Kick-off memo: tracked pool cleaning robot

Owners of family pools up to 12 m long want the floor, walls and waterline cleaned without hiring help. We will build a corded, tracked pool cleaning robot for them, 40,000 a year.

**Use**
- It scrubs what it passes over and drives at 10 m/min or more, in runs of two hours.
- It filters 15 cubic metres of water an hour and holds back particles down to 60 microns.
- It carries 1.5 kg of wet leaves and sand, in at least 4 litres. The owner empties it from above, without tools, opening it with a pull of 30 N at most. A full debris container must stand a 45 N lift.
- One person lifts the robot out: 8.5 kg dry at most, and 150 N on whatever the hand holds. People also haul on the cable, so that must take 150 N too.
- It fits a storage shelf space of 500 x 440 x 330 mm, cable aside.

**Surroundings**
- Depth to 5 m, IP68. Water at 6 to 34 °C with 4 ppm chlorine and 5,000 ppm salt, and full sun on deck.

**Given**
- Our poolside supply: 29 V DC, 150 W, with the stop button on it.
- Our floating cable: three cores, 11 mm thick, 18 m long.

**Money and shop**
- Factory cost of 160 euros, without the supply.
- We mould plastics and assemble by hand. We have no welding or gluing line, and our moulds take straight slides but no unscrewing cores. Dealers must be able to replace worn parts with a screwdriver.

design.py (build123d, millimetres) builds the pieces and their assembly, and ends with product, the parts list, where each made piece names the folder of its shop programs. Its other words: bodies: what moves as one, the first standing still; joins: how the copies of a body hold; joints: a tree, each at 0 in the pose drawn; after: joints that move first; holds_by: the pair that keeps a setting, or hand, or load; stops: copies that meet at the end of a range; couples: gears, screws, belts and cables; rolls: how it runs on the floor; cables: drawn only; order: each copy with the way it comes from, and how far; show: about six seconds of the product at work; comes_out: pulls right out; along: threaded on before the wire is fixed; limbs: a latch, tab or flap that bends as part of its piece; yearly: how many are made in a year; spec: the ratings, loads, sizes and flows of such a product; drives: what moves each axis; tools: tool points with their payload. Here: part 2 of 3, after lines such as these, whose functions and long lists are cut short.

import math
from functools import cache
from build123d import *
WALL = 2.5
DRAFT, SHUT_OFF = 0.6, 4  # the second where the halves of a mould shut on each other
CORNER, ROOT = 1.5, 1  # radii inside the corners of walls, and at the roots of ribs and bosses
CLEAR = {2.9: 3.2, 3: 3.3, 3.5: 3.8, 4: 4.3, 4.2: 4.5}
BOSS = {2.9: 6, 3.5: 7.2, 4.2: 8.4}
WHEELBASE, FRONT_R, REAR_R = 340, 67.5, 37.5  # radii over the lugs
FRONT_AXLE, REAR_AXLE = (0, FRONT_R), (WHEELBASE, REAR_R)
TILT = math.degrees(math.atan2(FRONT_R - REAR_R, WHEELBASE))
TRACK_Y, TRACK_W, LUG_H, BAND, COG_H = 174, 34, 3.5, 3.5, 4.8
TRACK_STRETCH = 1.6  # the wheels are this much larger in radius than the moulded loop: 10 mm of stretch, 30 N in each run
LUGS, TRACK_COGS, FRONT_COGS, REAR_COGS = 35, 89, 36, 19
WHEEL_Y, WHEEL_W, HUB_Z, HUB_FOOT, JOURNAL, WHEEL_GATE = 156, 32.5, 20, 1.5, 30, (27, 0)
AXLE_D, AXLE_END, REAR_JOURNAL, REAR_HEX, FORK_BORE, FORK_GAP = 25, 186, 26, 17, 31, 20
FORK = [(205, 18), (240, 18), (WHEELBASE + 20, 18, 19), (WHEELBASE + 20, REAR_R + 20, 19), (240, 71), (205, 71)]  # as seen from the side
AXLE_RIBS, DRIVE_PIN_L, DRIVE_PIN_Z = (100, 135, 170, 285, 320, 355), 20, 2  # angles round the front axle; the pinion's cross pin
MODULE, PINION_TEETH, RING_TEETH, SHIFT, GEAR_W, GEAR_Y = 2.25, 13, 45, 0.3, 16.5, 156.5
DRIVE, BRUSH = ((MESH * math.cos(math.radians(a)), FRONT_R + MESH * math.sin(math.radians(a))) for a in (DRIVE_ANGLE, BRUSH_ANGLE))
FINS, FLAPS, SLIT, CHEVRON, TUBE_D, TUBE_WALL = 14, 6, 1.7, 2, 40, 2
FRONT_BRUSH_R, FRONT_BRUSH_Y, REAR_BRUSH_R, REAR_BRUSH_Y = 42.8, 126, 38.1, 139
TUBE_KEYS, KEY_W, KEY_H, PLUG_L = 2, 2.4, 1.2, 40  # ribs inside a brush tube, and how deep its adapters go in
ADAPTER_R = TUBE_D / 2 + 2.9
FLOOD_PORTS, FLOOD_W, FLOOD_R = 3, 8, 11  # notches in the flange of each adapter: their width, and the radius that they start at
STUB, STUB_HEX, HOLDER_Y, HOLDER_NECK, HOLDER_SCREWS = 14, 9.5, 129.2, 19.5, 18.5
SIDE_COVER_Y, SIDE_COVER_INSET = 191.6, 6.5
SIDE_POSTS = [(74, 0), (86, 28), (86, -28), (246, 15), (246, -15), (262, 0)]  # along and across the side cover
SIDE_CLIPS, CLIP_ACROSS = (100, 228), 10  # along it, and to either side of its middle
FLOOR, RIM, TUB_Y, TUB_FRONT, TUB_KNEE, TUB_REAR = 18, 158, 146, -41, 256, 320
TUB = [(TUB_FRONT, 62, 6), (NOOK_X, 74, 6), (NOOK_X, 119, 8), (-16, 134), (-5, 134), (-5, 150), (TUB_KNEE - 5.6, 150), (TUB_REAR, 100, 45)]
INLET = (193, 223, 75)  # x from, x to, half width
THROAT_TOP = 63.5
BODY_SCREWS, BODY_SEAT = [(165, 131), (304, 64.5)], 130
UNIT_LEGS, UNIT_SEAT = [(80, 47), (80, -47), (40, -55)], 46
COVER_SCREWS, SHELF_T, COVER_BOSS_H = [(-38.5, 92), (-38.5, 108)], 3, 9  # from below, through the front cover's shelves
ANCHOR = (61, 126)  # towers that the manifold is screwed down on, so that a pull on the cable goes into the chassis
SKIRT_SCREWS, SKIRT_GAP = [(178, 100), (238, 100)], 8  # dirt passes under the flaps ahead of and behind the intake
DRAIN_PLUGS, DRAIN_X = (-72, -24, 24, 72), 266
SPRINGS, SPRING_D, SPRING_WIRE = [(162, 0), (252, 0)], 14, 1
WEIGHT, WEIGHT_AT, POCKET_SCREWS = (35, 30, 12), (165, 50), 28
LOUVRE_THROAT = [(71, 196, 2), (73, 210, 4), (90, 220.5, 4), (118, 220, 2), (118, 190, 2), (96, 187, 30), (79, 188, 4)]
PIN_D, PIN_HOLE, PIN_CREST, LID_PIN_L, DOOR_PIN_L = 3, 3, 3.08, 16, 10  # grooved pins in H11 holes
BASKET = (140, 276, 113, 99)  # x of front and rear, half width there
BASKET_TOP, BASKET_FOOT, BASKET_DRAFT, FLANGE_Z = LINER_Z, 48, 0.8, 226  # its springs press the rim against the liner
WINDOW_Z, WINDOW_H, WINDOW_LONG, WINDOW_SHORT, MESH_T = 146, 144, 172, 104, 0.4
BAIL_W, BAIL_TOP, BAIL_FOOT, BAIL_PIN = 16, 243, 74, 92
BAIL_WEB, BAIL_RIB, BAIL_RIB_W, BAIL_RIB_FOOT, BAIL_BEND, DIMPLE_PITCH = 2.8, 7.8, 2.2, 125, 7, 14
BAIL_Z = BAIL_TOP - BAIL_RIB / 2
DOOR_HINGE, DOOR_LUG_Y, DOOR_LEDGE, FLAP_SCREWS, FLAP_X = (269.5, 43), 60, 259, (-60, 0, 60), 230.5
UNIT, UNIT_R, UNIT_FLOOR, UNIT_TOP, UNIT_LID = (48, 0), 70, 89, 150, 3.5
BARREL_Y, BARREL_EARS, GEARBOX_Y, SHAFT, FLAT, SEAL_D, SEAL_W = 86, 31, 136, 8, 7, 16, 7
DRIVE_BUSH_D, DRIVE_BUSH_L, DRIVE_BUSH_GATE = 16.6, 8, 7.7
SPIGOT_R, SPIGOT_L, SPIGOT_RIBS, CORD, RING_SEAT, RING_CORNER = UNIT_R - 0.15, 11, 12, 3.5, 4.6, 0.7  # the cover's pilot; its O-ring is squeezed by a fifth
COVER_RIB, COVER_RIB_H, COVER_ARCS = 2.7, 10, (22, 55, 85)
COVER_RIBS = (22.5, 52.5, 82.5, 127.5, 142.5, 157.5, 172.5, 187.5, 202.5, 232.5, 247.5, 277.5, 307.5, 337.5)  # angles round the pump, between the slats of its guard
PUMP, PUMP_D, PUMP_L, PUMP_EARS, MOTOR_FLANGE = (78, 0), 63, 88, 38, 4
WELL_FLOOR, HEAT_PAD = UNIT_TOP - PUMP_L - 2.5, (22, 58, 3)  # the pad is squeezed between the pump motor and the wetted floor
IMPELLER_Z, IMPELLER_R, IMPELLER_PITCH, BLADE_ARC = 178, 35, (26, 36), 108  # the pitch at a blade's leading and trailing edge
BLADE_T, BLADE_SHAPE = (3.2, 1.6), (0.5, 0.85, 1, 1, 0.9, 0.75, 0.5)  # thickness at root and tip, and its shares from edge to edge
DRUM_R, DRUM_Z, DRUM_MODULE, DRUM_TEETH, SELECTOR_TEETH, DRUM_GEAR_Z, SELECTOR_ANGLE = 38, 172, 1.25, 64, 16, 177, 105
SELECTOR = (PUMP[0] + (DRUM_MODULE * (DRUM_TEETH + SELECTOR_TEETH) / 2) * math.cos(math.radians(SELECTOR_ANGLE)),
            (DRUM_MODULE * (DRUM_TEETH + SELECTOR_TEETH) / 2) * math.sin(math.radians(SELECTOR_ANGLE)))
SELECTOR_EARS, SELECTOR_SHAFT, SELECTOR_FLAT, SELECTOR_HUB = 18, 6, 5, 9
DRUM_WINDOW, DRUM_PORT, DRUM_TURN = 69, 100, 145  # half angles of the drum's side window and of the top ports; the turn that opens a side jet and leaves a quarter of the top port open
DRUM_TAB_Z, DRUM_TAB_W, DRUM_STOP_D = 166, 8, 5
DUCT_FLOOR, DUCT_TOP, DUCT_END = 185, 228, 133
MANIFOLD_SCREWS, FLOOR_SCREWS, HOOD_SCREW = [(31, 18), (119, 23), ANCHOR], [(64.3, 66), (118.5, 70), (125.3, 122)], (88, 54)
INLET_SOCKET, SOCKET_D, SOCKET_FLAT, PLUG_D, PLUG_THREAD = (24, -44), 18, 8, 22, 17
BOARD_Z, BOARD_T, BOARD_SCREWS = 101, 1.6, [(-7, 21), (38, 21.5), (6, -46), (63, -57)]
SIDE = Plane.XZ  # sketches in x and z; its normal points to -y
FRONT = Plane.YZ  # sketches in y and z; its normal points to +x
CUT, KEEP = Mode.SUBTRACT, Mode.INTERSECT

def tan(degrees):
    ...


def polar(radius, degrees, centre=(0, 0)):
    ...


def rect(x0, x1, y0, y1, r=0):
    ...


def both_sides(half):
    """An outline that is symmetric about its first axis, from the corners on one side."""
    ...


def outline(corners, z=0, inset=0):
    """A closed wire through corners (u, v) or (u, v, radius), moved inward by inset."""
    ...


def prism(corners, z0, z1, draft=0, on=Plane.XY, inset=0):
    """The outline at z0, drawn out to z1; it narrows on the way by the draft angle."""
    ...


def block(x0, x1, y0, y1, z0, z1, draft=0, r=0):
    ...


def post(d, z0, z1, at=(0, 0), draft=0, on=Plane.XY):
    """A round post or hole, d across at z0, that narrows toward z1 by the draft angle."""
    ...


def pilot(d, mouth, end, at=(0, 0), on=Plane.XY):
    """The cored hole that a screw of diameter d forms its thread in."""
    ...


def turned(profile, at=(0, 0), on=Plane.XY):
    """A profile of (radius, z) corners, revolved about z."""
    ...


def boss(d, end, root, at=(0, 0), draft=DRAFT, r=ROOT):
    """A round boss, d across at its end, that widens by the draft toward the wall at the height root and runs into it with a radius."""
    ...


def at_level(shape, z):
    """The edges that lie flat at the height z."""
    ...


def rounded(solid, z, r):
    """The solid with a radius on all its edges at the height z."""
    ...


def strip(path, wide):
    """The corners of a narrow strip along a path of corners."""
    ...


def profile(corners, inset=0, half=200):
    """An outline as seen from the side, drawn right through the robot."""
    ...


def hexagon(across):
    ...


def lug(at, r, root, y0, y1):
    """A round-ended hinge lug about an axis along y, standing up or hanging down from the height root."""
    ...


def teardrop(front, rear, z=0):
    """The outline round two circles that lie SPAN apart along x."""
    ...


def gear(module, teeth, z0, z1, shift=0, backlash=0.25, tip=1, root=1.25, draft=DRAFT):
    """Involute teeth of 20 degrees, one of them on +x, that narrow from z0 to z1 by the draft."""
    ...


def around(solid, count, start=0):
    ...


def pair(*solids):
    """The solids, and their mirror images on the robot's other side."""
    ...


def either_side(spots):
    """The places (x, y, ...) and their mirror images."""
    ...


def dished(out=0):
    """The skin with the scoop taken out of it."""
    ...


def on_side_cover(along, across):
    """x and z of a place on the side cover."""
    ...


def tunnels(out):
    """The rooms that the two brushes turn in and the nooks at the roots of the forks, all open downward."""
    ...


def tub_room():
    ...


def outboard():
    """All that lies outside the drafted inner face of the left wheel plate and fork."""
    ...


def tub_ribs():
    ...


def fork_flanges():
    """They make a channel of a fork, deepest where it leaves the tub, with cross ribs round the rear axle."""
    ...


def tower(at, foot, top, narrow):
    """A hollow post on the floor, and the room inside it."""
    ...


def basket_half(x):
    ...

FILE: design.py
def basket_guide(at, turn):
    """A rib on the floor with a ramp that leads the basket home; turn is the way out from the basket."""
    return Pos(*at) * Rot(0, 0, turn) * (block(0, 13, -1.4, 1.4, FLOOR + 1, 70, DRAFT) & profile([(-1, 0), (-1, 58), (9, 72), (20, 72), (20, 0)]))


def make_chassis():
    x0, x1, half = INLET
    wide, high, _ = WEIGHT
    wx, wz = WEIGHT_AT
    side = lambda d, y0, y1, at, draft=DRAFT: post(d, y0, y1, at, draft, SIDE)
    towers = [tower(at, FLOOR + 1 if at[0] < 280 else 50, BODY_SEAT - 15, 8) for at in either_side(BODY_SCREWS)] + [tower(at, FLOOR + 1, UNIT_SEAT, 9.5) for at in UNIT_LEGS]
    with BuildPart() as chassis:
        add(prism(both_sides(TUB), RIM, FLOOR, DRAFT) & block(-100, 400, -TUB_Y, TUB_Y, 0, RIM))
        add(tub_ribs())
        flange = section(dished(-WALL - 0.15), Plane.XY.offset(RIM), mode=Mode.PRIVATE).face()
        add(Solid.extrude(flange, (0, 0, -WALL)))  # it meets the covers, so that the pump draws through the intake
        add(tunnels(0), mode=CUT)
        add(pair(*(plate & outboard() for plate in (side(2 * FRONT_R - 14, 130, TUB_Y, FRONT_AXLE, 0), prism(FORK, 130, TUB_Y, on=SIDE)))))
        add(tub_room().cut(*[t[0] for t in towers]), mode=CUT)
        x, y = ANCHOR
        mast, hollow = tower(ANCHOR, FLOOR + 1, DUCT_FLOOR - 15, 11)
        add(pair(mast.fuse(post(BOSS[4.2], DUCT_FLOOR, DUCT_FLOOR - 16, ANCHOR, -DRAFT), block(x - 1.6, x + 1.6, y, TUB_Y - 0.5, FLOOR + 1, 100, 0.55))))
        # inside: intake throat, basket guides, spring spigots, screw bosses
        inside = [block(x0 - WALL, x1 + WALL, -half - WALL, half + WALL, THROAT_TOP, FLOOR + 1, -1, 5)]
        inside += [post(BOSS[4.2], BODY_SEAT, BODY_SEAT - 16, at, -DRAFT) for at in either_side(BODY_SCREWS)]
        inside += [post(BOSS[3.5], FLOOR + 13, FLOOR + 1, at, -DRAFT) for at in either_side(SKIRT_SCREWS)]
        inside += [post(SPRING_D - 2 * SPRING_WIRE + 0.1, FLOOR + 1, FLOOR + WALL + 3, at) for at in SPRINGS]  # a spring's end coil is wound tighter to grip
        inside += [post(SPRING_D - 2 * SPRING_WIRE - 0.6, FLOOR + WALL + 3, FLOOR + WALL + 14, at, 1.5) for at in SPRINGS]  # keeps it upright when the basket is out
        inside += pair(*[basket_guide((x, basket_half(x) - 2.4), 90) for x in (190, 255)], basket_guide((BASKET[0] + 2.4, 72), 180), basket_guide((BASKET[1] - 2.4, 86), 0))
        inside += [post(BOSS[4.2], RIM + COVER_BOSS_H, RIM - 1, at, -DRAFT) for at in either_side(COVER_SCREWS)]
        add(inside)
        # outside: axle post with its ribs, dirt rim, fork, sockets for the side cover, pocket for the trim weight
        rim = side(2 * FRONT_R - 14, TUB_Y, WHEEL_Y - 1, FRONT_AXLE) - side(2 * FRONT_R - 18.4, TUB_Y - 1, WHEEL_Y, FRONT_AXLE, -DRAFT)
        axle = side(AXLE_D, AXLE_END, TUB_Y - 1, FRONT_AXLE, -DRAFT) - side(AXLE_D - 4, AXLE_END, TUB_Y, FRONT_AXLE)
        pocket = rect(wx - wide / 2, wx + wide / 2, wz - high / 2, wz + high / 2)
        outside = [rim, axle, side(BOSS[4.2], WHEEL_Y + HUB_Z, TUB_Y - 1, FRONT_AXLE, -DRAFT), side(FORK_BORE + 5, WHEEL_Y - 1, TUB_Y - 1, REAR_AXLE, -DRAFT)]
        outside += [prism(strip([polar(r, angle, FRONT_AXLE) for r in (AXLE_D / 2 - 1, FRONT_R - 8)], 2.6), TUB_Y - 1, WHEEL_Y - 1.2, DRAFT, SIDE) for angle in AXLE_RIBS]
        outside += [side(12.7, TUB_Y + 14, TUB_Y - 1, on_side_cover(*at), -DRAFT) - side(8.6, TUB_Y, 170, on_side_cover(*at), -DRAFT) for at in SIDE_POSTS]
        outside += [prism(pocket, TUB_Y - 1, TUB_Y + WEIGHT[2], DRAFT, SIDE, -2.5) - prism(pocket, TUB_Y, 170, -DRAFT, SIDE, -0.2)]
        outside += [side(BOSS[3.5], TUB_Y + WEIGHT[2], TUB_Y - 1, (wx + way * POCKET_SCREWS, wz), -DRAFT) for way in (-1, 1)]
        add(pair(*outside, *fork_flanges()))
        add(block(-100, 400, -200, 200, 0, FLOOR), mode=CUT)
        holes = [pilot(4.2, WHEEL_Y + HUB_Z, TUB_Y + 1, FRONT_AXLE, SIDE), side(FORK_BORE, WHEEL_Y - 1, 140, REAR_AXLE),
                 prism(rect(WHEELBASE, WHEELBASE + 30, REAR_R - FORK_GAP / 2, REAR_R + FORK_GAP / 2), WHEEL_Y, 140, DRAFT, SIDE),
                 prism(rect(-20, 20, FRONT_R - 2.1, FRONT_R + 2.1), AXLE_END - 3, AXLE_END + 1, on=SIDE),
                 prism(rect(BRUSH[0] - HOLDER_NECK / 2, BRUSH[0] + HOLDER_NECK / 2, -20, BRUSH[1] + HOLDER_NECK / 2, HOLDER_NECK / 2 - 0.3), 140, 160, -DRAFT, SIDE, -0.05)]
        holes += [side(CLEAR[3.5], 140, 150, (BRUSH[0] + way * HOLDER_SCREWS, BRUSH[1]), 0) for way in (-1, 1)]
        holes += [pilot(3.5, TUB_Y + WEIGHT[2], TUB_Y - 0.5, (wx + way * POCKET_SCREWS, wz), SIDE) for way in (-1, 1)]
        holes += [prism([on_side_cover(at + u, way * (CLIP_ACROSS + v)) for u, v, _ in rect(-5.5, 5.5, -1.9, 1)], 140, 150, on=SIDE) for at in SIDE_CLIPS for way in (-1, 1)]
        holes += [hollow, pilot(4.2, DUCT_FLOOR, DUCT_FLOOR - 13.5, ANCHOR), *[pilot(4.2, RIM - WALL, RIM + COVER_BOSS_H, at) for at in COVER_SCREWS]]
        add([*pair(*holes), side(42.6, -140, -TUB_Y - 2, DRIVE, -DRAFT)], mode=CUT)
        add([t[1] for t in towers], mode=CUT)
        holes = [block(x0, x1, -half, half, THROAT_TOP, FLOOR - 1, -1, 2.5), *[post(CLEAR[4.2], 30, 50, at) for at in UNIT_LEGS]]
        holes += [pilot(4.2, BODY_SEAT, BODY_SEAT - 20, at) for at in either_side(BODY_SCREWS)]
        holes += [pilot(3.5, FLOOR, FLOOR + 11.5, at) for at in either_side(SKIRT_SCREWS)]
        holes += [post(7, FLOOR + WALL, FLOOR + 20, at, -1) for at in SPRINGS] + [post(4, 10, 25, (DRAIN_X, y)) for y in DRAIN_PLUGS]
        holes += [block(DRAIN_X + 8, DRAIN_X + 24, y - 8, y + 8, 10, 22, r=2) for y in range(-70, 71, 20)]
        add(holes, mode=CUT)
    return chassis.part


def make_trim_weight():
    with BuildPart() as weight:
        Box(*WEIGHT, align=(Align.CENTER, Align.CENTER, Align.MIN))
    return weight.part


def make_pocket_cover():
    with BuildPart() as cover:
        with BuildSketch():
            RectangleRounded(2 * POCKET_SCREWS + 12, WEIGHT[1] + 6, 6)
            with GridLocations(2 * POCKET_SCREWS, 0, 2, 1):
                Circle(CLEAR[3.5] / 2, mode=CUT)
        extrude(amount=WALL)
        with BuildSketch(Plane.XY.offset(WALL)):
            with GridLocations(0, WEIGHT[1] - 8, 1, 2):
                Rectangle(WEIGHT[0], 1.5)
        extrude(amount=2.5, taper=2)
    return cover.part


def make_intake_skirt():
    (x0, y), (x1, _) = SKIRT_SCREWS
    with BuildPart() as skirt:
        add(block(x0 - 9, x1 + 9, -y - 30, y + 30, FLOOR - WALL, FLOOR, r=4))
        add(block(x0 + 7, x1 - 7, -y - 18, y + 18, 10, 20, r=4), mode=CUT)
        add([block(x - 0.7, x + 0.7, v - 9, v + 9, FLOOR - 1, SKIRT_GAP, 1) for x in (x0 - 7, x1 + 7) for v in range(-110, 111, 20)])
        add(pair(block(x0 - 3, x1 + 3, y + 25, y + 27, FLOOR - 1, 3, 1.5)))
        add([post(CLEAR[3.5], 10, 20, at) for at in either_side(SKIRT_SCREWS)], mode=CUT)
    return skirt.part


def make_drain_flap():
    top = FLOOR + WALL
    with BuildPart() as flap:
        add(block(DRAIN_X - 6, DRAIN_X + 28, -84, 84, FLOOR - 1.8, FLOOR, r=3))
        add([turned([(0, FLOOR - 1), (1.95, FLOOR - 1), (1.95, top), (2.7, top), (2.7, top + 0.6), (1.2, top + 3), (0, top + 3)], (DRAIN_X, y)) for y in DRAIN_PLUGS])
    return flap.part


def along_track(share, out):
    """A place on the track, out from the band's inner face, and the angle that points outward there. It starts at the front and runs under the robot."""
    front, rear = FRONT_R - LUG_H - BAND, REAR_R - LUG_H - BAND
    wrap = 90 + 2 * TILT
    pitch = TRACK_STRETCH + BAND / 2
    runs = [(math.radians(90) * (front + pitch), 180, 90, 0), (WHEELBASE, 270, 0, 1), (math.radians(270 - wrap) * (rear + pitch), 270, 270 - wrap, 2),
            (WHEELBASE, 180 - wrap, 0, 3), (math.radians(wrap) * (front + pitch), 180 - wrap, wrap, 4)]
    gone = share % 1 * sum(run[0] for run in runs)
    for length, start, turn, k in runs:
        if gone <= length + 1e-9:
            angle, rearward = start + turn * gone / length, (0, gone / length, 1, 1 - gone / length, 0)[k]
            a, b = Vector(*polar(front + out, angle, FRONT_AXLE)), Vector(*polar(rear + out, angle, REAR_AXLE))
            return a + (b - a) * rearward, angle
        gone -= length


def make_track():
    """At its moulded length, so it is drawn into the wheels that stretch it."""
    lug_shape = [(BAND - 1, -5.5), (BAND + 0.8, -3.2), (BAND + LUG_H, -1.7), (BAND + LUG_H, 1.7), (BAND + 0.8, 3.2), (BAND - 1, 5.5)]
    cog_shape = [(0.6, -2.7), (0.6, 2.7), (-COG_H, 1.5), (-COG_H, -1.5)]
    with BuildPart() as track:
        with BuildSketch():
            for out, mode in ((LUG_H, Mode.ADD), (LUG_H + BAND, CUT)):
                add(Pos(*FRONT_AXLE) * Rot(0, 0, -TILT) * Face(teardrop(FRONT_R - out, REAR_R - out)), mode=mode)
            for shape, count in ((lug_shape, LUGS), (cog_shape, TRACK_COGS)):
                with Locations(*[Location(*along_track(k / count, 0)) for k in range(count)]):
                    Polygon(*shape, align=None)
        extrude(amount=TRACK_W / 2, both=True)
    return track.part


def cogged_rim(radius, count):
    """A wheel's rim with the cogs that drive the track; a gap lies on +x."""
    top = radius - LUG_H - BAND + TRACK_STRETCH
    foot = top - COG_H - 0.3
    cog = [Vector(foot, -2.4), Vector(top, -1.8), Vector(top, 1.8), Vector(foot, 2.4)]
    corners = [corner.normalized().rotate(Axis.Z, 360 * (k + 0.5) / count) * corner.X for k in range(count) for corner in cog]
    return prism([(c.X, c.Y) for c in corners], WHEEL_W, 0, 0.55), foot


def make_front_wheel():
    rim, foot = cogged_rim(FRONT_R, FRONT_COGS)
    web, hub = HUB_Z + 1.5, JOURNAL / 2 + 0.15
    with BuildPart() as wheel:
        add(rim)
        add(gear(MODULE, RING_TEETH, 0, web, SHIFT, -0.55, 1.25, 0.9), mode=CUT)  # the ring gear
        add(rounded(post(2 * foot - 5.4, WHEEL_W, web + WALL, draft=DRAFT), web + WALL, CORNER), mode=CUT)
        add([boss(2 * hub + 5.1, HUB_FOOT, web, r=CORNER), boss(2 * hub + 5.3, WHEEL_W, web + WALL, r=CORNER)])  # the hub runs on under the ring gear, past the pinions
        add([spoke for y in (-6, 6) for spoke in around(block(hub + 0.9, foot - 1.8, y - 1, y + 1, web + 1, WHEEL_W - 2, 1), 4)])
        add(around(prism([(22, -5, 3), (42, -18, 4), (49, 0, 30), (42, 18, 4), (22, 5, 3)], HUB_Z, web + WALL + 1), 4, 45), mode=CUT)
        add(post(2 * hub, WHEEL_W, HUB_FOOT, draft=-DRAFT), mode=CUT)
        add(boss(3.4, WHEEL_W, web + WALL, WHEEL_GATE, 2))  # it takes the gate, clear of the disc
    return wheel.part


def make_front_bush():
    end, r, bore = AXLE_END - WHEEL_Y, JOURNAL / 2, AXLE_D / 2 + 0.1
    lean, lip = (end + 0.5) * tan(DRAFT), AXLE_D / 2 - 2.5
    with BuildPart() as bush:
        add(turned([(bore + lean, -0.5), (r + 2.8, -0.5), (r + 2.8, HUB_FOOT - 0.2), (r + lean, HUB_FOOT - 0.2), (r, WHEEL_W), (r - 0.4, WHEEL_W + 0.3), (lip, WHEEL_W + 0.3, ROOT), (lip, end), (bore, end)]))
        add(around(block(lip, bore + 0.5, -2, 2, end + 1, end - 2.8), 2))  # lugs in the axle post's notches
    return bush.part


def make_wheel_disc():
    top, r = WHEEL_W + 0.3, AXLE_D / 2 - 2.7
    with BuildPart() as disc:
        add(turned([(CLEAR[4.2] / 2, HUB_Z), (r - 0.4, HUB_Z, ROOT + 2.1), (r, top, ROOT), (22, top), (22, top + 2.2), (r - 2.1, top + 2.2, ROOT + 2.1), (r - 2.5, HUB_Z + WALL, ROOT), (CLEAR[4.2] / 2, HUB_Z + WALL)]))
    return disc.part


def make_rear_wheel():
    rim, foot = cogged_rim(REAR_R, REAR_COGS)
    r, neck, tip, web = REAR_JOURNAL / 2, REAR_BRUSH_Y + 3 - WHEEL_Y, REAR_BRUSH_Y - 11 - WHEEL_Y, WHEEL_W - WALL
    with BuildPart() as wheel:
        add(rim)
        add(rounded(post(2 * foot - 5, 0, web, draft=DRAFT), web, CORNER), mode=CUT)
        add([turned([(0, neck), (r - 0.16, neck), (r, 0.8, ROOT), (r + 2, 0.8), (r + 2, 2), (0, 2)]), boss(2 * r + 7, 0.8, web, r=CORNER)])
        add(prism(hexagon(REAR_HEX), neck, tip, DRAFT))
        add(turned([(0, neck + WALL), (r - 2.7, neck + WALL, CORNER), (r - 2.5, 3.3), (r + 1.1, 3.3, CORNER), (r + 1.5, WHEEL_W), (0, WHEEL_W)]), mode=CUT)
        add([post(REAR_HEX - 4.6, neck + 3, tip + WALL, draft=DRAFT), post(CLEAR[4.2], tip, tip + 3)], mode=CUT)
    return wheel.part


REAR_GUIDE = REAR_R - LUG_H - BAND + TRACK_STRETCH


def make_rear_bush():
    r, bore, foot = FORK_BORE / 2 + 0.02, REAR_JOURNAL / 2 + 0.15, REAR_BRUSH_Y + 4 - WHEEL_Y
    with BuildPart() as bush:
        add(turned([(bore - 0.15, foot), (r - 0.5, foot), (r - 0.12, foot + 0.6), (r, -1), (r + 3, -1), (r + 3.1, -2.4), (REAR_GUIDE, -2.4), (REAR_GUIDE, -0.6),
                    (r + 5.5, -0.6), (r + 4.5, 0.5), (bore + 0.9, 0.5), (bore, -0.4)]))  # its flange keeps the track from running inward
        add([Rot(0, 0, turn) * block(r - 1, r + 2, -1, 1, -0.5, foot + 1, DRAFT) for turn in (-30, 0, 30)])  # ribs in the fork's mouth
    return bush.part


def pinion_blank():
    """The 13 teeth, cored out round a hub, with a closed outer face. They narrow outward, as the ring gear's gaps do."""
    core = post(20.6, 0, GEAR_W - WALL, draft=1) - post(15, GEAR_W - WALL, -1, draft=1)
    return gear(MODULE, PINION_TEETH, 0, GEAR_W, SHIFT, 0.1) - core


def flatted(d, flat, z0, z1):
    """A round seat with a flat on +x, to size at its floor z1."""
    return post(d, z1, z0, draft=-0.55) & block(-d, flat - d / 2, -d, d, z1, z0, -0.55)

def make_drive_pinion():
    with BuildPart() as pinion:
        add(pinion_blank())
        add(around(block(1.1, 3.8, -11, 11, GEAR_W - WALL + 0.5, 0, DRAFT), 2))  # cheeks of the slot for the cross pin
        add(block(-PIN_D / 2 - 0.05, PIN_D / 2 + 0.05, -DRIVE_PIN_L / 2 - 0.5, DRIVE_PIN_L / 2 + 0.5, 0, DRIVE_PIN_Z + PIN_D / 2 + 0.4), mode=CUT)
        add([flatted(SHAFT + 0.06, FLAT + 0.06, 0, GEAR_W - WALL), post(CLEAR[3], 0, GEAR_W)], mode=CUT)
    return pinion.part


def make_brush_gear():
    with BuildPart() as pinion:
        add(pinion_blank())
        add([prism(hexagon(STUB_HEX + 0.1), 0, GEAR_W - WALL, DRAFT), post(CLEAR[3.5], 0, GEAR_W)], mode=CUT)
    return pinion.part


def brush_skin(radius, half):
    """A sleeve with slit fins that sweep toward the middle; each fin thins toward its tip."""
    root, step = TUBE_D / 2 + 1, half / FLAPS
    comb = [(root, -0.5), (root + 4, -0.5)]
    for k in range(FLAPS):
        comb += [(root + 4, k * step + SLIT / 2 - 0.1), (radius, k * step + SLIT / 2 + 0.1), (radius, (k + 1) * step - SLIT / 2 - 0.1), (root + 4, (k + 1) * step - SLIT / 2 + 0.1)]
    blade = prism([*comb, (root, half - SLIT / 2 + 0.1)], -2, 2, on=SIDE) & prism(both_sides([(root, 1.05), (radius + 1, 0.75)]), -1, half)
    fin = Pos(0, 0, half / 2) * Rot(CHEVRON, 0, 0) * Pos(0, 0, -half / 2) * blade & block(0, radius + 1, -10, 10, 0, half)
    with BuildPart() as brush:
        Cylinder(TUBE_D / 2 + 2.2, 2 * half)
        add([*around(fin, FINS), *around(fin.mirror(Plane.XY), FINS)])
        Cylinder(TUBE_D / 2 - 0.45, 2 * half, mode=CUT)  # it is stretched onto the tube
    return brush.part


def make_front_brush():
    return brush_skin(FRONT_BRUSH_R, FRONT_BRUSH_Y)


def make_rear_brush():
    return brush_skin(REAR_BRUSH_R, REAR_BRUSH_Y)


def brush_tube(half):
    with BuildPart() as tube:
        with BuildSketch():
            Circle(TUBE_D / 2)
            Circle(TUBE_D / 2 - TUBE_WALL, mode=CUT)
            with PolarLocations(TUBE_D / 2 - TUBE_WALL, TUBE_KEYS):
                Rectangle(2 * KEY_H - 0.2, KEY_W)
        extrude(amount=half, both=True)
    return tube.part


def make_front_tube():
    return brush_tube(FRONT_BRUSH_Y)


def make_rear_tube():
    return brush_tube(REAR_BRUSH_Y)


def tube_plug():
    """A flanged cup that is pressed into the end of a brush tube, grooved for the tube's keys: roller and wheels become one stiff axle."""
    r = TUBE_D / 2 - TUBE_WALL
    cup = turned([(0, 0), (r - 3.3, 0, CORNER), (r - 2.9, -PLUG_L), (r - 0.8, -PLUG_L), (r + 0.04, 3 - PLUG_L), (r + 0.04, 0), (ADAPTER_R, 0), (ADAPTER_R, WALL), (0, WALL)])
    return cup - around(block(r - KEY_H, r + 1, -KEY_W / 2 - 0.1, KEY_W / 2 + 0.1, 0, -PLUG_L - 1), TUBE_KEYS)


def flood_ports():
    """The air leaves a brush tube through these as the robot sinks, and the water as it is lifted out."""
    notch = block(FLOOD_R, ADAPTER_R + 1, -FLOOD_W / 2, FLOOD_W / 2, -2 * CORNER, 2 * WALL, -DRAFT, ROOT)
    return around(notch - turned(rect(TUBE_D / 2 - TUBE_WALL - 3.4, ADAPTER_R + 2, -PLUG_L, 0)), FLOOD_PORTS, 30)


def make_front_adapter():
    shoulder, root = GEAR_Y - FRONT_BRUSH_Y, HOLDER_Y - FRONT_BRUSH_Y - 0.25
    with BuildPart() as adapter:
        add(tube_plug())
        add(post(HOLDER_NECK, WALL, root))  # shoulder: the holder shuts the adapter in its tube
        add([boss(STUB - 2 * (shoulder - WALL) * tan(DRAFT), shoulder, root), prism(hexagon(STUB_HEX), shoulder, shoulder + GEAR_W - WALL, DRAFT)])
        add([post(STUB - 5, 0, shoulder - WALL, draft=DRAFT), pilot(3.5, shoulder + GEAR_W - WALL, 20), *flood_ports()], mode=CUT)
    return adapter.part


def make_rear_adapter():
    with BuildPart() as adapter:
        add(tube_plug())
        add([prism(hexagon(REAR_HEX + 4.6), 0, -11 - WALL, DRAFT), post(BOSS[4.2], -13, -27, draft=DRAFT)])
        add(turned(rect(FORK_BORE / 2 + 1, FORK_BORE / 2 + 3, WALL, WALL + 1.4)))  # shoulder: the fork shuts the adapter in its tube
        add([prism(hexagon(REAR_HEX + 0.1), WALL, -11, DRAFT), pilot(4.2, -11, -30), *flood_ports()], mode=CUT)
    return adapter.part


def make_brush_holder():
    plate = TUB_Y - 2.3 - BRUSH[1] * tan(0.55) - HOLDER_Y
    face = Plane((0, 0, plate), z_dir=(0, tan(0.55), 1))
    with BuildPart() as holder:
        add([post(54, plate + 1, 0, draft=1), prism(rect(-11, 11, 0, 41, 3), plate + 1, 0, 1)])
        add([post(49, 0, plate - WALL, draft=1), prism(rect(-8.6, 8.6, 0, 38.6, CORNER), 0, plate - WALL, 1)], mode=CUT)
        split(bisect_by=face, keep=Keep.BOTTOM)
        add([post(HOLDER_NECK, plate - 1, 0, draft=DRAFT), post(HOLDER_NECK, plate - 1, WHEEL_Y - HOLDER_Y - 0.5, draft=DRAFT)])
        add([post(BOSS[3.5], plate - 1, 2, (way * HOLDER_SCREWS, 0), DRAFT) for way in (-1, 1)])
        fillet(at_level(holder.part, plate - WALL), ROOT)
        add([post(STUB + 0.25, 0, 30, draft=DRAFT), post(STUB + 2, 0, 2, draft=45), *[pilot(3.5, plate + 0.5, 0, (way * HOLDER_SCREWS, 0)) for way in (-1, 1)]], mode=CUT)
    return holder.part


def make_side_cover():
    def shell(*steps):
        return Solid.make_loft([teardrop(FRONT_R - SIDE_COVER_INSET - inset, REAR_R - SIDE_COVER_INSET - inset, z) for inset, z in steps], ruled=True)
    wall = TUB_Y - SIDE_COVER_Y
    with BuildPart() as cover:
        add(shell((0, 0), (0.15, 3), (1.5, 4.4)))
        add(shell((13, 2.4), (10, 3), (7.5, 4.4)), mode=CUT)
        add(shell((2.2, 0), (2.4, 2.2)) - shell((11.5, 0), (6.5, 2.2)), mode=CUT)
        add(block(95, 153, -12, 12, 2.1, 3, r=1), mode=CUT)  # seat of the label
        add([post(8.2, wall, 1, at, -0.55) for at in SIDE_POSTS])
        add([post(5.2, wall, 0, at, 0.55) for at in SIDE_POSTS], mode=CUT)
        add([prism(strip([(110, 26 * way), (236, 17 * way)], 1.4), 1, -3, 1) for way in (-1, 1)])
        behind = wall - 3.5
        blade = [(1.8, 1), (0.9, behind), (1.8, behind), (1.8, behind - 0.6), (0.2, behind - 3.5), (-0.6, behind - 3.5), (-1.2, 1)]
        add(pair(*[prism([(CLIP_ACROSS + u, z) for u, z in blade], at - 6, at + 6, on=FRONT) & block(at - 5.5, at + 5.5, 0, 20, 1, -60, DRAFT) for at in SIDE_CLIPS]))
    return cover.part


# ---------------------------------------------------------------- filter basket
BASKET_PLAN = both_sides([(x, basket_half(x), 6) for x in BASKET[:2]])
BASKET_MID = (BASKET[0] + BASKET[1]) / 2
BASKET_WALL = 2.4
PANEL_BARB = BASKET_WALL + 0.25
BAIL_X = (BASKET[0] - 6, BASKET[1] + 6)  # middles of the handle's legs
CLASP_Z, CLASP_T, CLASP_BARB = 63, 1.8, 5.4  # height of its barb, thickness, half width of the barb


def basket_inset(z):
    return (BASKET_TOP - z) * tan(BASKET_DRAFT)


def panel_places():
    """The middle of each window on the wall's inner face, z outward: front, rear, left, right."""
    inset, lean = basket_inset(WINDOW_Z) + BASKET_WALL, tan(BASKET_DRAFT)
    slant = math.degrees(math.atan2(BASKET[1] - BASKET[0], BASKET[2] - BASKET[3]))
    walls = [((BASKET[0], 0), (-1, 0)), ((BASKET[1], 0), (1, 0)), *(((BASKET_MID, way * basket_half(BASKET_MID)), polar(1, way * slant)) for way in (-1, 1))]
    return [Plane((x - u * inset, y - v * inset, WINDOW_Z), x_dir=(-v, u, 0), z_dir=(u, v, -lean)) for (x, y), (u, v) in walls]


def basket_windows(z0, z1):
    """They run along x and y, as the mould's slides do, from z0 to z1 outside the wall's inner face."""
    windows = []
    for place, wide in zip(panel_places(), (WINDOW_LONG, WINDOW_LONG, WINDOW_SHORT + 0.2, WINDOW_SHORT + 0.2)):
        way = Vector(round(place.z_dir.X), round(place.z_dir.Y))
        way /= way.dot(place.z_dir)
        middle = place.location * Face(outline(rect(-wide / 2, wide / 2, -WINDOW_H / 2, WINDOW_H / 2, 3), BASKET_WALL / 2))
        windows.append(Solid.extrude(Pos(way * (z0 - BASKET_WALL / 2)) * middle, way * (z1 - z0)))
    return windows


def clasp_pocket(start):
    return block(start, CLASP_X + 2.1, -8, 8, CLASP_Z, CLASP_Z + 6)


def make_basket(pinned=True):
    front, rear, wide, narrow = BASKET
    top = FLANGE_Z + WALL
    with BuildPart() as basket:
        add(prism(BASKET_PLAN, top, BASKET_FOOT, BASKET_DRAFT, inset=basket_inset(top)))
        add(prism(BASKET_PLAN, top, BASKET_TOP, DRAFT, inset=0.1))  # collar
        add([prism(BASKET_PLAN, FLANGE_Z, top, inset=-7), *[block(x - 6.5, x + 6.5, -13, 13, FLANGE_Z, top, r=2) for x in BAIL_X]])
        add(pair(*[block(x - 1.1, x + 1.1, basket_half(x) - 2, basket_half(x) + 5, FLANGE_Z + 1, FLANGE_Z - 50, 0.55) for x in (front + 9, rear - 9)],
                 *[block(x0, x1, y - 10.4, y - 8.2, FLANGE_Z + 1, FLANGE_Z - 50, 0.55) for x0, x1, y in ((front - 5, front + 2, wide), (rear - 2, rear + 5, narrow))]))
        add(prism(BASKET_PLAN, BASKET_TOP, BASKET_FOOT, BASKET_DRAFT, inset=BASKET_WALL), mode=CUT)
        inside = prism(BASKET_PLAN, BASKET_FOOT, CLASP_Z + 6.8, inset=basket_inset(BASKET_FOOT) + 1)
        add(inside & block(DOOR_LEDGE, rear, -wide, wide, BASKET_FOOT, BASKET_FOOT + BASKET_WALL))  # a ledge laps over the door's hinged edge
        add(inside & block(front, front + basket_inset(BASKET_FOOT) + BASKET_WALL + 1, -11, 11, BASKET_FOOT, CLASP_Z + 6.8, 1))  # behind the clasp's pocket
        add(pair(lug(DOOR_HINGE, 3.7, BASKET_FOOT + 1, DOOR_LUG_Y, DOOR_LUG_Y + 4)))
        add(basket_windows(-1, 4), mode=CUT)
        add([block(x - 4.2, x + 4.2, -BAIL_W / 2 - 0.3, BAIL_W / 2 + 0.3, FLANGE_Z - 1, top + 1) for x in BAIL_X], mode=CUT)
        add([block(front - 2, rear + 2, -half - 0.25, half + 0.25, BAIL_Z - deep / 2 - 0.25, BASKET_TOP + 1, -1) for half, deep in ((BAIL_W / 2, BAIL_WEB), (BAIL_RIB_W / 2, BAIL_RIB))], mode=CUT)
        add([post(4, FLANGE_Z - 1, top + 1, at) for at in either_side([(front - 2.2, wide + 2.2), (rear + 2.2, narrow + 2.2)])], mode=CUT)
        add(clasp_pocket(front), mode=CUT)
        if pinned:
            add(post(PIN_HOLE, -70, 70, DOOR_HINGE, on=SIDE), mode=CUT)
    return basket.part


def bail_path(out=0, foot=BAIL_FOOT):
    front, rear = BAIL_X
    return [(front - out, foot), (front - out, BAIL_Z + out, BAIL_BEND + out), (rear + out, BAIL_Z + out, BAIL_BEND + out), (rear + out, foot)]


def make_basket_handle():
    """Three ribs run up the outside of each leg, and the grip has a row of dimples."""
    front, rear, *_ = BASKET
    with BuildPart() as bail:
        add(pair(prism(strip(bail_path(), BAIL_WEB), 0, BAIL_W / 2, DRAFT, SIDE)))
        add(prism(strip(bail_path(), BAIL_RIB), -BAIL_RIB_W / 2, BAIL_RIB_W / 2, on=SIDE))
        add(pair(prism(strip(bail_path(BAIL_RIB / 4, BAIL_RIB_FOOT), BAIL_RIB / 2), BAIL_W / 2 - BAIL_RIB_W, BAIL_W / 2, on=SIDE)))
        add(block(front + 1, rear - 1, 1 - BAIL_W / 2, BAIL_W / 2 - 1, BAIL_Z, BAIL_TOP))
        add([post(BAIL_W - 2 * BAIL_RIB_W - 0.6, BAIL_TOP, BAIL_Z + BAIL_WEB / 2, (BASKET_MID + k * DIMPLE_PITCH, 0), 3) for k in range(-4, 5)], mode=CUT)
        add(pair(*[post(7.6, 0, BAIL_W / 2, (x, BAIL_PIN), DRAFT, SIDE) for x in BAIL_X]))
        add(pair(*[post(PIN_HOLE, 0, 10, (x, BAIL_PIN), -DRAFT, SIDE) for x in BAIL_X]), mode=CUT)
    return bail.part


CLASP_X = BASKET[0] + basket_inset(CLASP_Z + 6) - 0.3


def under_clasp(more=0):
    """The room under the clasp's barb, which widens down through the door."""
    half = CLASP_BARB + 0.05 + more
    return block(CLASP_X - 0.4, CLASP_X + 1.85 + more, -half, half, CLASP_Z, 44, -SHUT_OFF)


def make_basket_door(pinned=True):
    x0, x1, half = INLET
    edge, top = basket_inset(BASKET_FOOT), BASKET_FOOT
    front, tab = BASKET[0] + edge, CLASP_X
    deck = rect(x0 - 5.6, x1 + 13, -half - 5.6, half + 5.6, 7)  # it slides over the intake's throat
    with BuildPart() as door:
        add([prism(BASKET_PLAN, top - WALL, top, inset=edge) & block(0, DOOR_HINGE[0], -200, 200, 0, 100), block(tab - CLASP_T, front + 1, -9, 9, top - WALL, top)])
        add(prism(deck, top - 1, THROAT_TOP + WALL, 2))
        add(prism(deck, top - WALL, THROAT_TOP, 2, inset=2.2), mode=CUT)
        add(block(x1 + 2.8, x1 + 4.8, -half - 4, half + 4, THROAT_TOP + 0.5, THROAT_TOP - 7, 2))
        add(block(x0, x1, -half, half, 50, 70, r=2.5), mode=CUT)
        add([post(BOSS[2.9] + 1, THROAT_TOP + 1, THROAT_TOP - 6, (FLAP_X, y), DRAFT) for y in FLAP_SCREWS])
        add([pilot(2.9, THROAT_TOP + WALL, THROAT_TOP - 4.8, (FLAP_X, y)) for y in FLAP_SCREWS], mode=CUT)
        add(pair(block(DOOR_HINGE[0] - 7, 280, DOOR_LUG_Y - 0.3, DOOR_LUG_Y + 4.3, 40, 50)), mode=CUT)
        add(pair(lug(DOOR_HINGE, 3.5, top - 0.2, DOOR_LUG_Y - 4.3, DOOR_LUG_Y - 0.3) & post(9, -70, 70, DOOR_HINGE, on=SIDE).fuse(block(250, DOOR_HINGE[0], 0, 70, 30, 50))))
        if pinned:
            add(post(PIN_D + 0.2, -70, 70, DOOR_HINGE, on=SIDE), mode=CUT)
        add([post(SPRING_D + 5, top - 1, top - WALL - 2, at) - post(SPRING_D + 1, 40, top - WALL, at) for at in SPRINGS])
        add(block(tab - CLASP_T, tab, -9, 9, top - 1, CLASP_Z + 9, 0.55))  # clasp
        add(profile([(tab - 1, CLASP_Z), (tab + 1.8, CLASP_Z), (tab + 1.8, CLASP_Z + 1), (tab - 1, CLASP_Z + 6)], half=CLASP_BARB))
        add(under_clasp() & block(tab, 200, -20, 20, 40, 50), mode=CUT)
    return door.part


FLAP, FLAP_T, FLAP_HOLE = rect(INLET[0] - 4, FLAP_X + 5.5, -INLET[2] - 4, INLET[2] + 4, 3), 1.5, 3.2


def make_inlet_flap():
    with BuildPart() as flap:
        add(prism(FLAP, 0, FLAP_T))
        with Locations(*[(FLAP_X, y) for y in FLAP_SCREWS]):
            Hole(FLAP_HOLE / 2)
    return flap.part


FLAP_BAR, FLAP_BAR_Z = (8, 2 * INLET[2] + 4), THROAT_TOP + WALL + FLAP_T - 0.2  # it squeezes the flap's heel


def make_flap_bar():
    with BuildPart() as bar:
        with BuildSketch():
            RectangleRounded(*FLAP_BAR, 2)
            with Locations(*[(0, y) for y in FLAP_SCREWS]):
                Circle(CLEAR[2.9] / 2, mode=CUT)
        extrude(amount=WALL)
        with BuildSketch(Plane.XY.offset(WALL)):
            with Locations(*[(0, (a + b) / 2) for a, b in zip(FLAP_SCREWS, FLAP_SCREWS[1:])]):
                Rectangle(2, FLAP_SCREWS[1] - FLAP_SCREWS[0] - 9)
        extrude(amount=3, taper=2)
    return bar.part


def panel_mesh(wide):
    with BuildPart() as mesh:
        with BuildSketch(Plane.XY.offset(-2)):
            RectangleRounded(wide - 1, WINDOW_H - 2, 3)
        extrude(amount=MESH_T)
    return mesh.part


def barb_windows(wide, top):
    """The rooms under a panel's four barbs, which the mould's core reaches through."""
    h = WINDOW_H / 2
    return [block(x - 5.5, x + 5.5, *sorted((way * (h - 0.22), way * (h + 2))), -3, top) for x in (-wide / 4, wide / 4) for way in (-1, 1)]


def panel_frame(wide, bars):
    """A flange inside the basket's wall, a rim through its window with two barbs above and two below, and bars on both faces of the mesh."""
    w, h = wide / 2, WINDOW_H / 2
    barbs = [(x, way) for x in (-w / 2, w / 2) for way in (-1, 1)]
    with BuildPart() as panel:
        add([block(-w - 4, w + 4, -h - 4, h + 4, -2, 0, r=4), prism([(-32, h), (32, h), (26, h + 15, 5), (-26, h + 15, 5)], -2, 0)])
        add(block(0.15 - w, w - 0.15, 0.15 - h, h - 0.15, 0, BASKET_WALL + 2, 1, 3))
        add(block(3 - w, w - 3, 3 - h, h - 3, MESH_T - 2, 6, -1, 2), mode=CUT)
        uprights = [wide * (k / (bars + 1) - 0.5) for k in range(1, bars + 1)]
        add([block(x - 2, x + 2, 2 - h, h - 2, MESH_T - 2, 1.2) for x in uprights] + [block(2 - w, w - 2, -2, 2, MESH_T - 2, 1.2)])
        add([post(13, MESH_T - 2, 1.2, (x, h - 7.5)) for x in uprights])  # round pads at their heads
        add([bar for x in uprights for bar in (block(x - 3, x + 3, -h - 2, h + 2, -2, -3), post(13, -2, -3, (x, h - 7.5)))])  # they show inside too, where the melt passes through the cloth
        add([prism([(way * (h - 1), PANEL_BARB), (way * (h + 0.6), PANEL_BARB), (way * (h - 0.3), BASKET_WALL + 2), (way * (h - 1), BASKET_WALL + 2)], x - 5, x + 5, on=FRONT) for x, way in barbs])
        add(barb_windows(wide, 0), mode=CUT)
        add(panel_mesh(wide), mode=CUT)
    return panel.part


def make_long_panel():
    return panel_frame(WINDOW_LONG, 3)


def make_short_panel():
    return panel_frame(WINDOW_SHORT, 2)


def make_long_mesh():
    return panel_mesh(WINDOW_LONG)


def make_short_mesh():
    return panel_mesh(WINDOW_SHORT)


def make_basket_spring():
    with BuildPart() as spring:
        with BuildSketch():
            Circle(SPRING_D / 2)
            Circle(SPRING_D / 2 - SPRING_WIRE, mode=CUT)
        extrude(amount=SPRING_L)
    return spring.part


SPRING_L = BASKET_FOOT - WALL - FLOOR - WALL

# ---------------------------------------------------------------- motor unit
RIGHT = Plane((0, 0, 0), x_dir=(1, 0, 0), z_dir=(0, 1, 0))  # for what is round about an axis toward +y
DRIVE_AXIS = Pos(DRIVE[0], 0, DRIVE[1]) * RIGHT.location
UNIT_DECK = UNIT_TOP + UNIT_LID
UNIT_FLANGE = UNIT_R + 10
SOCKET_Z = UNIT_DECK + 0.8  # on its gasket, which is 1 thick when free
PUMP_SCREWS = [polar(PUMP_EARS, a, PUMP) for a in (60, 180, 300)]
SELECTOR_SCREWS = [(SELECTOR[0] + way * SELECTOR_EARS, SELECTOR[1]) for way in (-1, 1)]
GEARBOX_SCREWS = [polar(14, a) for a in (0, 90, 180, 270)]
BARREL_L = GEARBOX_Y - BARREL_Y
BUSH_Z = BARREL_L + 4 + SEAL_W + 0.6  # along the barrel


def unit_socket_bore():
    return DRIVE_AXIS * turned([(0, 31), (19.9, 35), (20.4, BARREL_Y), (0, BARREL_Y)])


def make_motor_housing():
    r, top = UNIT_R, UNIT_TOP
    ears = [(DRIVE[0] + way * BARREL_EARS, DRIVE[1]) for way in (-1, 1)]
    with BuildPart() as housing:
        add(turned([(0, UNIT_FLOOR), (r + 2.3, UNIT_FLOOR, CORNER + 3), (r + 2.9, top - 10, 3), (r + 5.1, top - 7.5, 2), (r + 5.2, top - 4.6, ROOT), (UNIT_FLANGE - 0.1, top - 4.3), (UNIT_FLANGE, top), (0, top)], UNIT))
        add([rounded(boss(PUMP_D + 6.3, WELL_FLOOR - 3, UNIT_FLOOR, PUMP, r=CORNER), WELL_FLOOR - 3, CORNER + 3), DRIVE_AXIS * turned([(0, 28), (24.3, 32.5), (24.3, 33), (23.8, BARREL_Y), (0, BARREL_Y)])])
        add([post(BOSS[4.2], -BARREL_Y, -41, at, -DRAFT, SIDE) for at in ears])
        add(prism(rect(ears[0][0], ears[1][0], DRIVE[1] - 1.1, DRIVE[1] + 1.1), 1.5 - BARREL_Y, -45, -DRAFT, SIDE))
        add([boss(BOSS[4.2], UNIT_SEAT, UNIT_FLOOR, at, 2.6, CORNER) for at in UNIT_LEGS])
        add([rounded(post(d, mouth, floor, at, DRAFT), floor, CORNER) for d, mouth, floor, at in ((2 * r, top, UNIT_FLOOR + 3, UNIT), (PUMP_D + 1, UNIT_FLOOR + 4, WELL_FLOOR, PUMP))], mode=CUT)
        add(unit_socket_bore(), mode=CUT)
        add([boss(BOSS[2.9], BOARD_Z, UNIT_FLOOR + 3, at) for at in BOARD_SCREWS])
        seat = SPIGOT_R + 0.8 * CORD
        add(turned([(0, top - RING_SEAT), (seat - 0.03, top - RING_SEAT, RING_CORNER), (seat, top - 0.9), (seat + 0.5, top), (0, top)], UNIT), mode=CUT)  # seat of the O-ring, which the cover's spigot squeezes outward
        add([pilot(2.9, BOARD_Z, UNIT_FLOOR + 2.5, at) for at in BOARD_SCREWS] + [pilot(4.2, UNIT_SEAT, UNIT_SEAT + 15, at) for at in UNIT_LEGS], mode=CUT)
        add([post(4, UNIT_SEAT + 17.5, UNIT_FLOOR + 4, at, -3.6) for at in UNIT_LEGS], mode=CUT)
        add([pilot(4.2, -BARREL_Y, -BARREL_Y + deep, at, SIDE) for at, deep in zip(ears, (36, 13.5))], mode=CUT)
        add(post(3.8, top - 1, top + 3, (UNIT[0] - r - 8, 0)))  # pin that clocks the cover
    return housing.part


def make_drive_barrel():
    """Its nose holds the seal and, next to the pinion, a bush; ribs lead the tooth force to a rim that lies in the chassis's wall."""
    end, rim, r, seat = BARREL_L + 4, TUB_Y + 1 - BARREL_Y, SEAL_D / 2, DRIVE_BUSH_D / 2
    tip = BUSH_Z + DRIVE_BUSH_L
    with BuildPart() as barrel:
        add(turned([(18.9, -3), (20.1, -3), (20.3, 0), (20.9, 0), (20.9, 1.15), (23, 1.15), (23, 0), (24.6, 0), (24.5, 4), (21.7, 4), (21.1, rim), (18.9, rim), (18.8, end), (seat + 2.4, end), (seat + 2.2, tip),
                    (seat + 0.5, tip), (seat + 0.075, tip - 0.5), (seat, BUSH_Z), (r + 0.1, BUSH_Z), (r, BUSH_Z - 0.3), (r, end), (SHAFT / 2 + 0.5, end), (SHAFT / 2 + 0.5, BARREL_L + 2.1), (11.05, BARREL_L + 2.1), (11.05, BARREL_L), (18.3, BARREL_L)]))
        add(around(block(seat + 1, 20, -1, 1, end - 1, rim, 1), 4, 45))
        add(around(prism([(23.5, -7), (BARREL_EARS + 5, -4.5, 4), (BARREL_EARS + 5, 4.5, 4), (23.5, 7)], 0, 4, 1), 2))
        add([post(CLEAR[4.2], 0, 4, (way * BARREL_EARS, 0)) for way in (-1, 1)], mode=CUT)
        add([post(CLEAR[3], BARREL_L, end, at) for at in GEARBOX_SCREWS], mode=CUT)
    return barrel.part


def make_drive_bush():
    """It runs wet, outside the seal, and takes the pinion's tooth force off the gearbox."""
    r, bore, long = DRIVE_BUSH_D / 2 + 0.04, SHAFT / 2 + 0.04, DRIVE_BUSH_L
    with BuildPart() as bush:
        add(turned([(bore + 0.3, 0), (r - 0.4, 0), (r, 0.6), (r + 0.075, long), (bore + 0.3, long), (bore, long - 0.3), (bore, 0.3)]))
        add([post(1.6, 0, long, polar((r + bore) / 2, 45 * k + 22.5), -DRAFT) for k in range(8)], mode=CUT)  # they flush the seal's lip
        add(block(DRIVE_BUSH_GATE, r + 1, -5, 5, long, 0, -DRAFT), mode=CUT)  # the gate mark lies on this flat
    return bush.part


def cover_plan():
    """Ribs that fan out from the pump, along the water's way, and arcs that tie them bear the water's pressure at 5 m; bosses and pads stand among them."""
    hub, lean = COVER_ARCS[0], 2 * tan(DRAFT)
    with BuildSketch() as plan:
        with Locations(PUMP):
            for r in COVER_ARCS[::-1]:
                Circle(r + COVER_RIB / 2)
                Circle(r - COVER_RIB / 2, mode=CUT)
        for start, end, angles in ((hub, 120, COVER_RIBS), (0, hub, [22.5 + 60 * k for k in range(6)])):
            with Locations(*[Location(polar((start + end) / 2, angle, PUMP), angle) for angle in angles]):
                Rectangle(end - start, COVER_RIB)
        with Locations(PUMP):
            with PolarLocations(PUMP_EARS, 3, 60):
                Rectangle(BOSS[3.5], 10.8)
        for d, spots in ((SEAL_D + 5, (PUMP, SELECTOR)), (BOSS[3.5] + COVER_RIB_H * lean, SELECTOR_SCREWS), (BOSS[4.2] + (DUCT_FLOOR - UNIT_DECK) * lean, either_side(MANIFOLD_SCREWS[:1]))):
            with Locations(*spots):
                Circle(d / 2)
    return plan.sketch


def cover_pockets():
    """The rooms between the ribs, rounded in their corners and round their floors."""
    pockets = []
    for cell in (Face(Wire.make_circle(UNIT_FLANGE + 4)).moved(Pos(*UNIT)) - cover_plan()).faces():
        if cell.distance_to((*UNIT, 0)) < UNIT_R:
            pocket = Solid.extrude(Face(cell.outer_wire().offset_2d(-ROOT - 0.2).offset_2d(ROOT + 0.2)), (0, 0, COVER_RIB_H + 1))
            pocket = pocket.draft([f for f in pocket.faces() if abs(f.normal_at().Z) < 0.5], Plane.XY, -DRAFT)
            pockets.append(Pos(0, 0, UNIT_DECK) * rounded(pocket, 0, ROOT))
    return pockets


def make_motor_cover():
    r, top, deck = SPIGOT_R, UNIT_TOP, UNIT_DECK
    with BuildPart() as cover:
        add(turned([(0, top), (r - 2.7, top, CORNER), (r - 2.6, top - SPIGOT_L), (r - 0.7, top - SPIGOT_L), (r - 0.6, top - RING_SEAT - 1.5), (r - 0.05, top - RING_SEAT), (r, top, RING_CORNER), (UNIT_FLANGE, top), (UNIT_FLANGE - 0.1, deck + 0.8), (UNIT_FLANGE - 2.5, deck + 0.8), (UNIT_FLANGE - 2.5, deck), (0, deck)], UNIT))
        guide = turned([(r - 1.5, top - RING_SEAT), (r - 1.5, top - SPIGOT_L), (r - 0.6, top - SPIGOT_L), (r - 0.09, top - SPIGOT_L + 1.5), (r - 0.05, top - RING_SEAT)])
        add([Pos(*UNIT) * rib for rib in around(guide & block(0, r + 1, -0.8, 0.8, top, top - SPIGOT_L, 1), SPIGOT_RIBS)])  # crush ribs centre the spigot in its bore
        add(turned([(0, deck - 1), (UNIT_R, deck - 1), (UNIT_R - 0.1, deck + 2), (UNIT_R - 5, deck + COVER_RIB_H), (0, deck + COVER_RIB_H)], UNIT).cut(*cover_pockets()))
        add(boss(DRUM_STOP_D, DRUM_TAB_Z + 4, deck + COVER_RIB_H, PUMP_SCREWS[1], 1, 0.6))  # stop that the drum finds its zero from
        add([post(BOSS[4.2], DUCT_FLOOR, deck + COVER_RIB_H, at, -DRAFT) for at in either_side(MANIFOLD_SCREWS[:1])])
        add([boss(BOSS[4.2], DUCT_FLOOR, deck, at, r=0.6) for at in either_side(MANIFOLD_SCREWS[1:2])])
        for at in (PUMP, SELECTOR):
            add(turned([(0, top), (7, top), (7, top + 1.6), (SHAFT / 2 + 0.5, top + 1.6), (SHAFT / 2 + 0.5, deck), (SEAL_D / 2, deck), (SEAL_D / 2, deck + SEAL_W), (SEAL_D / 2 + 0.4, deck + COVER_RIB_H), (0, deck + COVER_RIB_H)], at), mode=CUT)
        add([pilot(3.5, top, deck + 7, at) for at in PUMP_SCREWS + SELECTOR_SCREWS], mode=CUT)
        add([pilot(4.2, DUCT_FLOOR, deck, at) for at in either_side(MANIFOLD_SCREWS[:2])], mode=CUT)
        keyed = Pos(*INLET_SOCKET) * (post(SOCKET_D + 0.2, top - 1, deck + 1) & block(-20, SOCKET_FLAT + 0.1, -20, 20, top - 1, deck + 1))  # its flat keeps the socket from turning
        add([keyed, block(UNIT[0] - r - 12, UNIT[0] - r - 6, -2, 2, top - 1, deck + 2)], mode=CUT)
    return cover.part


CLIP_ANGLES, CLIP_W = (45, 135, 225, 315), 18


def make_cover_clip():
    """In its own plane x is the radius of the motor unit and y the height."""
    r, top, under = UNIT_FLANGE, UNIT_DECK + 0.8, UNIT_TOP - 4.3
    section = [(r - 6.5, top + 2.4), (r + 2.6, top + 2.4, 2), (r + 2.6, under - 2.6, 2), (r - 4.4, under - 2.6), (r - 4.4, under - 0.22, ROOT), (r + 0.3, under + 0.05), (r + 0.3, top - 0.05), (r - 2.6, top - 0.05), (r - 2.6, top - 0.78), (r - 3.8, top - 0.78), (r - 6.5, top + 0.6)]
    with BuildPart() as clip:
        add([prism(section, 0, way * CLIP_W / 2, 0.55) for way in (-1, 1)])
    return clip.part


def blade_height(angle):
    """Of a blade's middle, so far behind its leading edge. The pitch grows evenly, so that the blade meets the water edge on."""
    first, last = IMPELLER_PITCH
    return 2.3 + (first + (last - first) * angle / BLADE_ARC / 2) * angle / 360


def blade_sector(section, arc=(0, BLADE_ARC)):
    """A loft along a blade; section gives the corners from the blade's height and its share of the full thickness."""
    angles = [arc[0] + (arc[1] - arc[0]) * k / (len(BLADE_SHAPE) - 1) for k in range(len(BLADE_SHAPE))]
    return Solid.make_loft([Rot(0, 0, -angle) * SIDE.location * outline(section(blade_height(angle), share)) for angle, share in zip(angles, BLADE_SHAPE)])


def blade_section(z, share):
    root, tip = (thick * share / 2 for thick in BLADE_T)
    return [(6.5, z - root), (IMPELLER_R, z - tip), (IMPELLER_R, z + tip), (6.5, z + root)]


def under_blades(inner, outer):
    """The rooms under the blades; each ends in a face that leans out into the gap."""
    top = blade_height(BLADE_ARC)
    end = Rot(0, 0, -BLADE_ARC) * prism([(0.1, -1), (0.1, top - 0.5), (-0.1, top - 0.5), (-0.1 - top * tan(SHUT_OFF), -1)], inner, outer, on=FRONT)
    return around(blade_sector(lambda z, _: rect(inner, outer, -40, z), (-0.2, BLADE_ARC + 0.2)).fuse(end), 3)

def make_impeller():
    high = IMPELLER_TOP - IMPELLER_Z
    with BuildPart() as impeller:
        add(post(15.4, high, 0, draft=-DRAFT))
        add(under_blades(5, 12), mode=CUT)
        add([post(15.4, 0, high, draft=-DRAFT) & sector for sector in under_blades(4.5, 12)] + [post(12, 0, high)])
        add(around(blade_sector(blade_section), 3))
        add([flatted(SHAFT + 0.06, FLAT + 0.06, 0, high - WALL), post(CLEAR[3], 0, high)], mode=CUT)
    return impeller.part


IMPELLER_TOP = IMPELLER_Z + blade_height(BLADE_ARC) + 2.2
DRUM_TOP = DUCT_TOP - WALL - 0.3


def top_port(z0, z1):
    """The opening in the drum's roof, and in the manifold's over it, about the pump's axis."""
    return (post(2 * DRUM_R - 5.6, z0, z1) & prism(both_sides([(0, 0), polar(60, DRUM_PORT), (60, 60)]), z0, z1)) - post(13, z0, z1)


def make_selector_drum():
    r = DRUM_R
    with BuildPart() as drum:
        add(turned([(r - 2, DRUM_GEAR_Z), (r, DRUM_GEAR_Z), (r - 0.5, DRUM_TOP, WALL / 2), (4, DRUM_TOP), (3.9, DUCT_TOP + 0.2), (0, DUCT_TOP + 0.2), (0, DRUM_TOP - 10), (3.6, DRUM_TOP - 10), (3.7, DRUM_TOP - 2.2), (r - 2.5, DRUM_TOP - 2.2)]))
        add(turned([(r - 2, DRUM_GEAR_Z), (r - 1.7, DRUM_Z + 1.5), (r - 1, DRUM_Z), (r + 0.2, DRUM_Z), (r + 0.3, DRUM_GEAR_Z)]))  # bell mouth
        add(gear(DRUM_MODULE, DRUM_TEETH, DRUM_GEAR_Z, DRUM_GEAR_Z + 6) - post(2 * r - 2, 0, 300))
        add(block(r - 1.5, r, -DRUM_TAB_W / 2, DRUM_TAB_W / 2, DRUM_Z + 1, DRUM_TAB_Z, 1))  # meets the stop on the motor cover
        add([top_port(DRUM_TOP - 3, DRUM_TOP + 1), pilot(3.5, DUCT_TOP + 0.2, DRUM_TOP - 11), drum_window()], mode=CUT)
    return drum.part


def drum_window():
    return prism(rect(-45, 45, DUCT_FLOOR + 8, DRUM_TOP - 3), polar(DRUM_R, 180 - DRUM_WINDOW)[0], -60, -1, FRONT)


def make_selector_pinion():
    with BuildPart() as pinion:
        add(gear(DRUM_MODULE, SELECTOR_TEETH, 0, 6, 0, 0.3, draft=0))
        add(post(11, 0, -SELECTOR_HUB, draft=1))
        add(post(14.5, 6, 2.5, draft=1), mode=CUT)
        add([flatted(SELECTOR_SHAFT + 0.06, SELECTOR_FLAT + 0.06, -SELECTOR_HUB, 0), post(CLEAR[3], -5, 6)], mode=CUT)
    return pinion.part


DUCT_PLAN = both_sides([(68.7, 30), (70, DUCT_END + 40), (127, DUCT_END + 40), (108, 28)])


def manifold_room(z0, z1, out):
    """The drum's chamber and the two side ducts."""
    return post(2 * (DRUM_R + 0.3 + out), z0, z1, PUMP, DRAFT).fuse(prism(DUCT_PLAN, z0, z1, DRAFT, inset=-out))


def ear_places():
    """For each screw of the manifold: a place on its axis, with x toward the wall that its ear stands on."""
    places = []
    for x, y in either_side(MANIFOLD_SCREWS):
        turn, reach = (0, DUCT_PLAN[1][0] - x) if abs(y) == ANCHOR[1] else (math.degrees(math.atan2(-y, PUMP[0] - x)), math.dist((x, y), PUMP) - DRUM_R + 1)
        places.append((Pos(x, y) * Rot(0, 0, turn), reach))
    return places


def manifold_ears(z):
    return [place * prism([(-5.5, -6.7, 3), (reach, -6.7), (reach, 6.7), (-5.5, 6.7, 3)], z, z + WALL) for place, reach in ear_places()]


def ear_cheeks(z):
    """A gusset at each side of every ear."""
    return [place * cheek for place, reach in ear_places()
            for cheek in pair(block(-2.5, reach, 4.5, 6.7, z, z + 26, DRAFT) & profile([(-2.5, z), (reach, z), (reach, z + 26), (reach - 3, z + 26), (-2.5, z + 4)]))]


def duct_ends():
    """The walls that narrow each side duct to its louvre's throat."""
    _, (front, knee, _), (bend, top, _), (rear, *_), *_ = LOUVRE_THROAT
    floor = DUCT_FLOOR + WALL
    window = prism([(front - 0.3, floor), (front, knee), (bend, top), (rear, top), (rear + 0.3, floor)], -200, -100, on=SIDE)
    return pair(block(0, 200, DUCT_END - 1.8, 200, floor, DUCT_TOP, -DRAFT) - window)


def duct_span():
    """What lies between the two louvres."""
    return block(0, 200, -DUCT_END - 0.35, DUCT_END + 0.35, DUCT_TOP + 1, DUCT_FLOOR, 0.55)
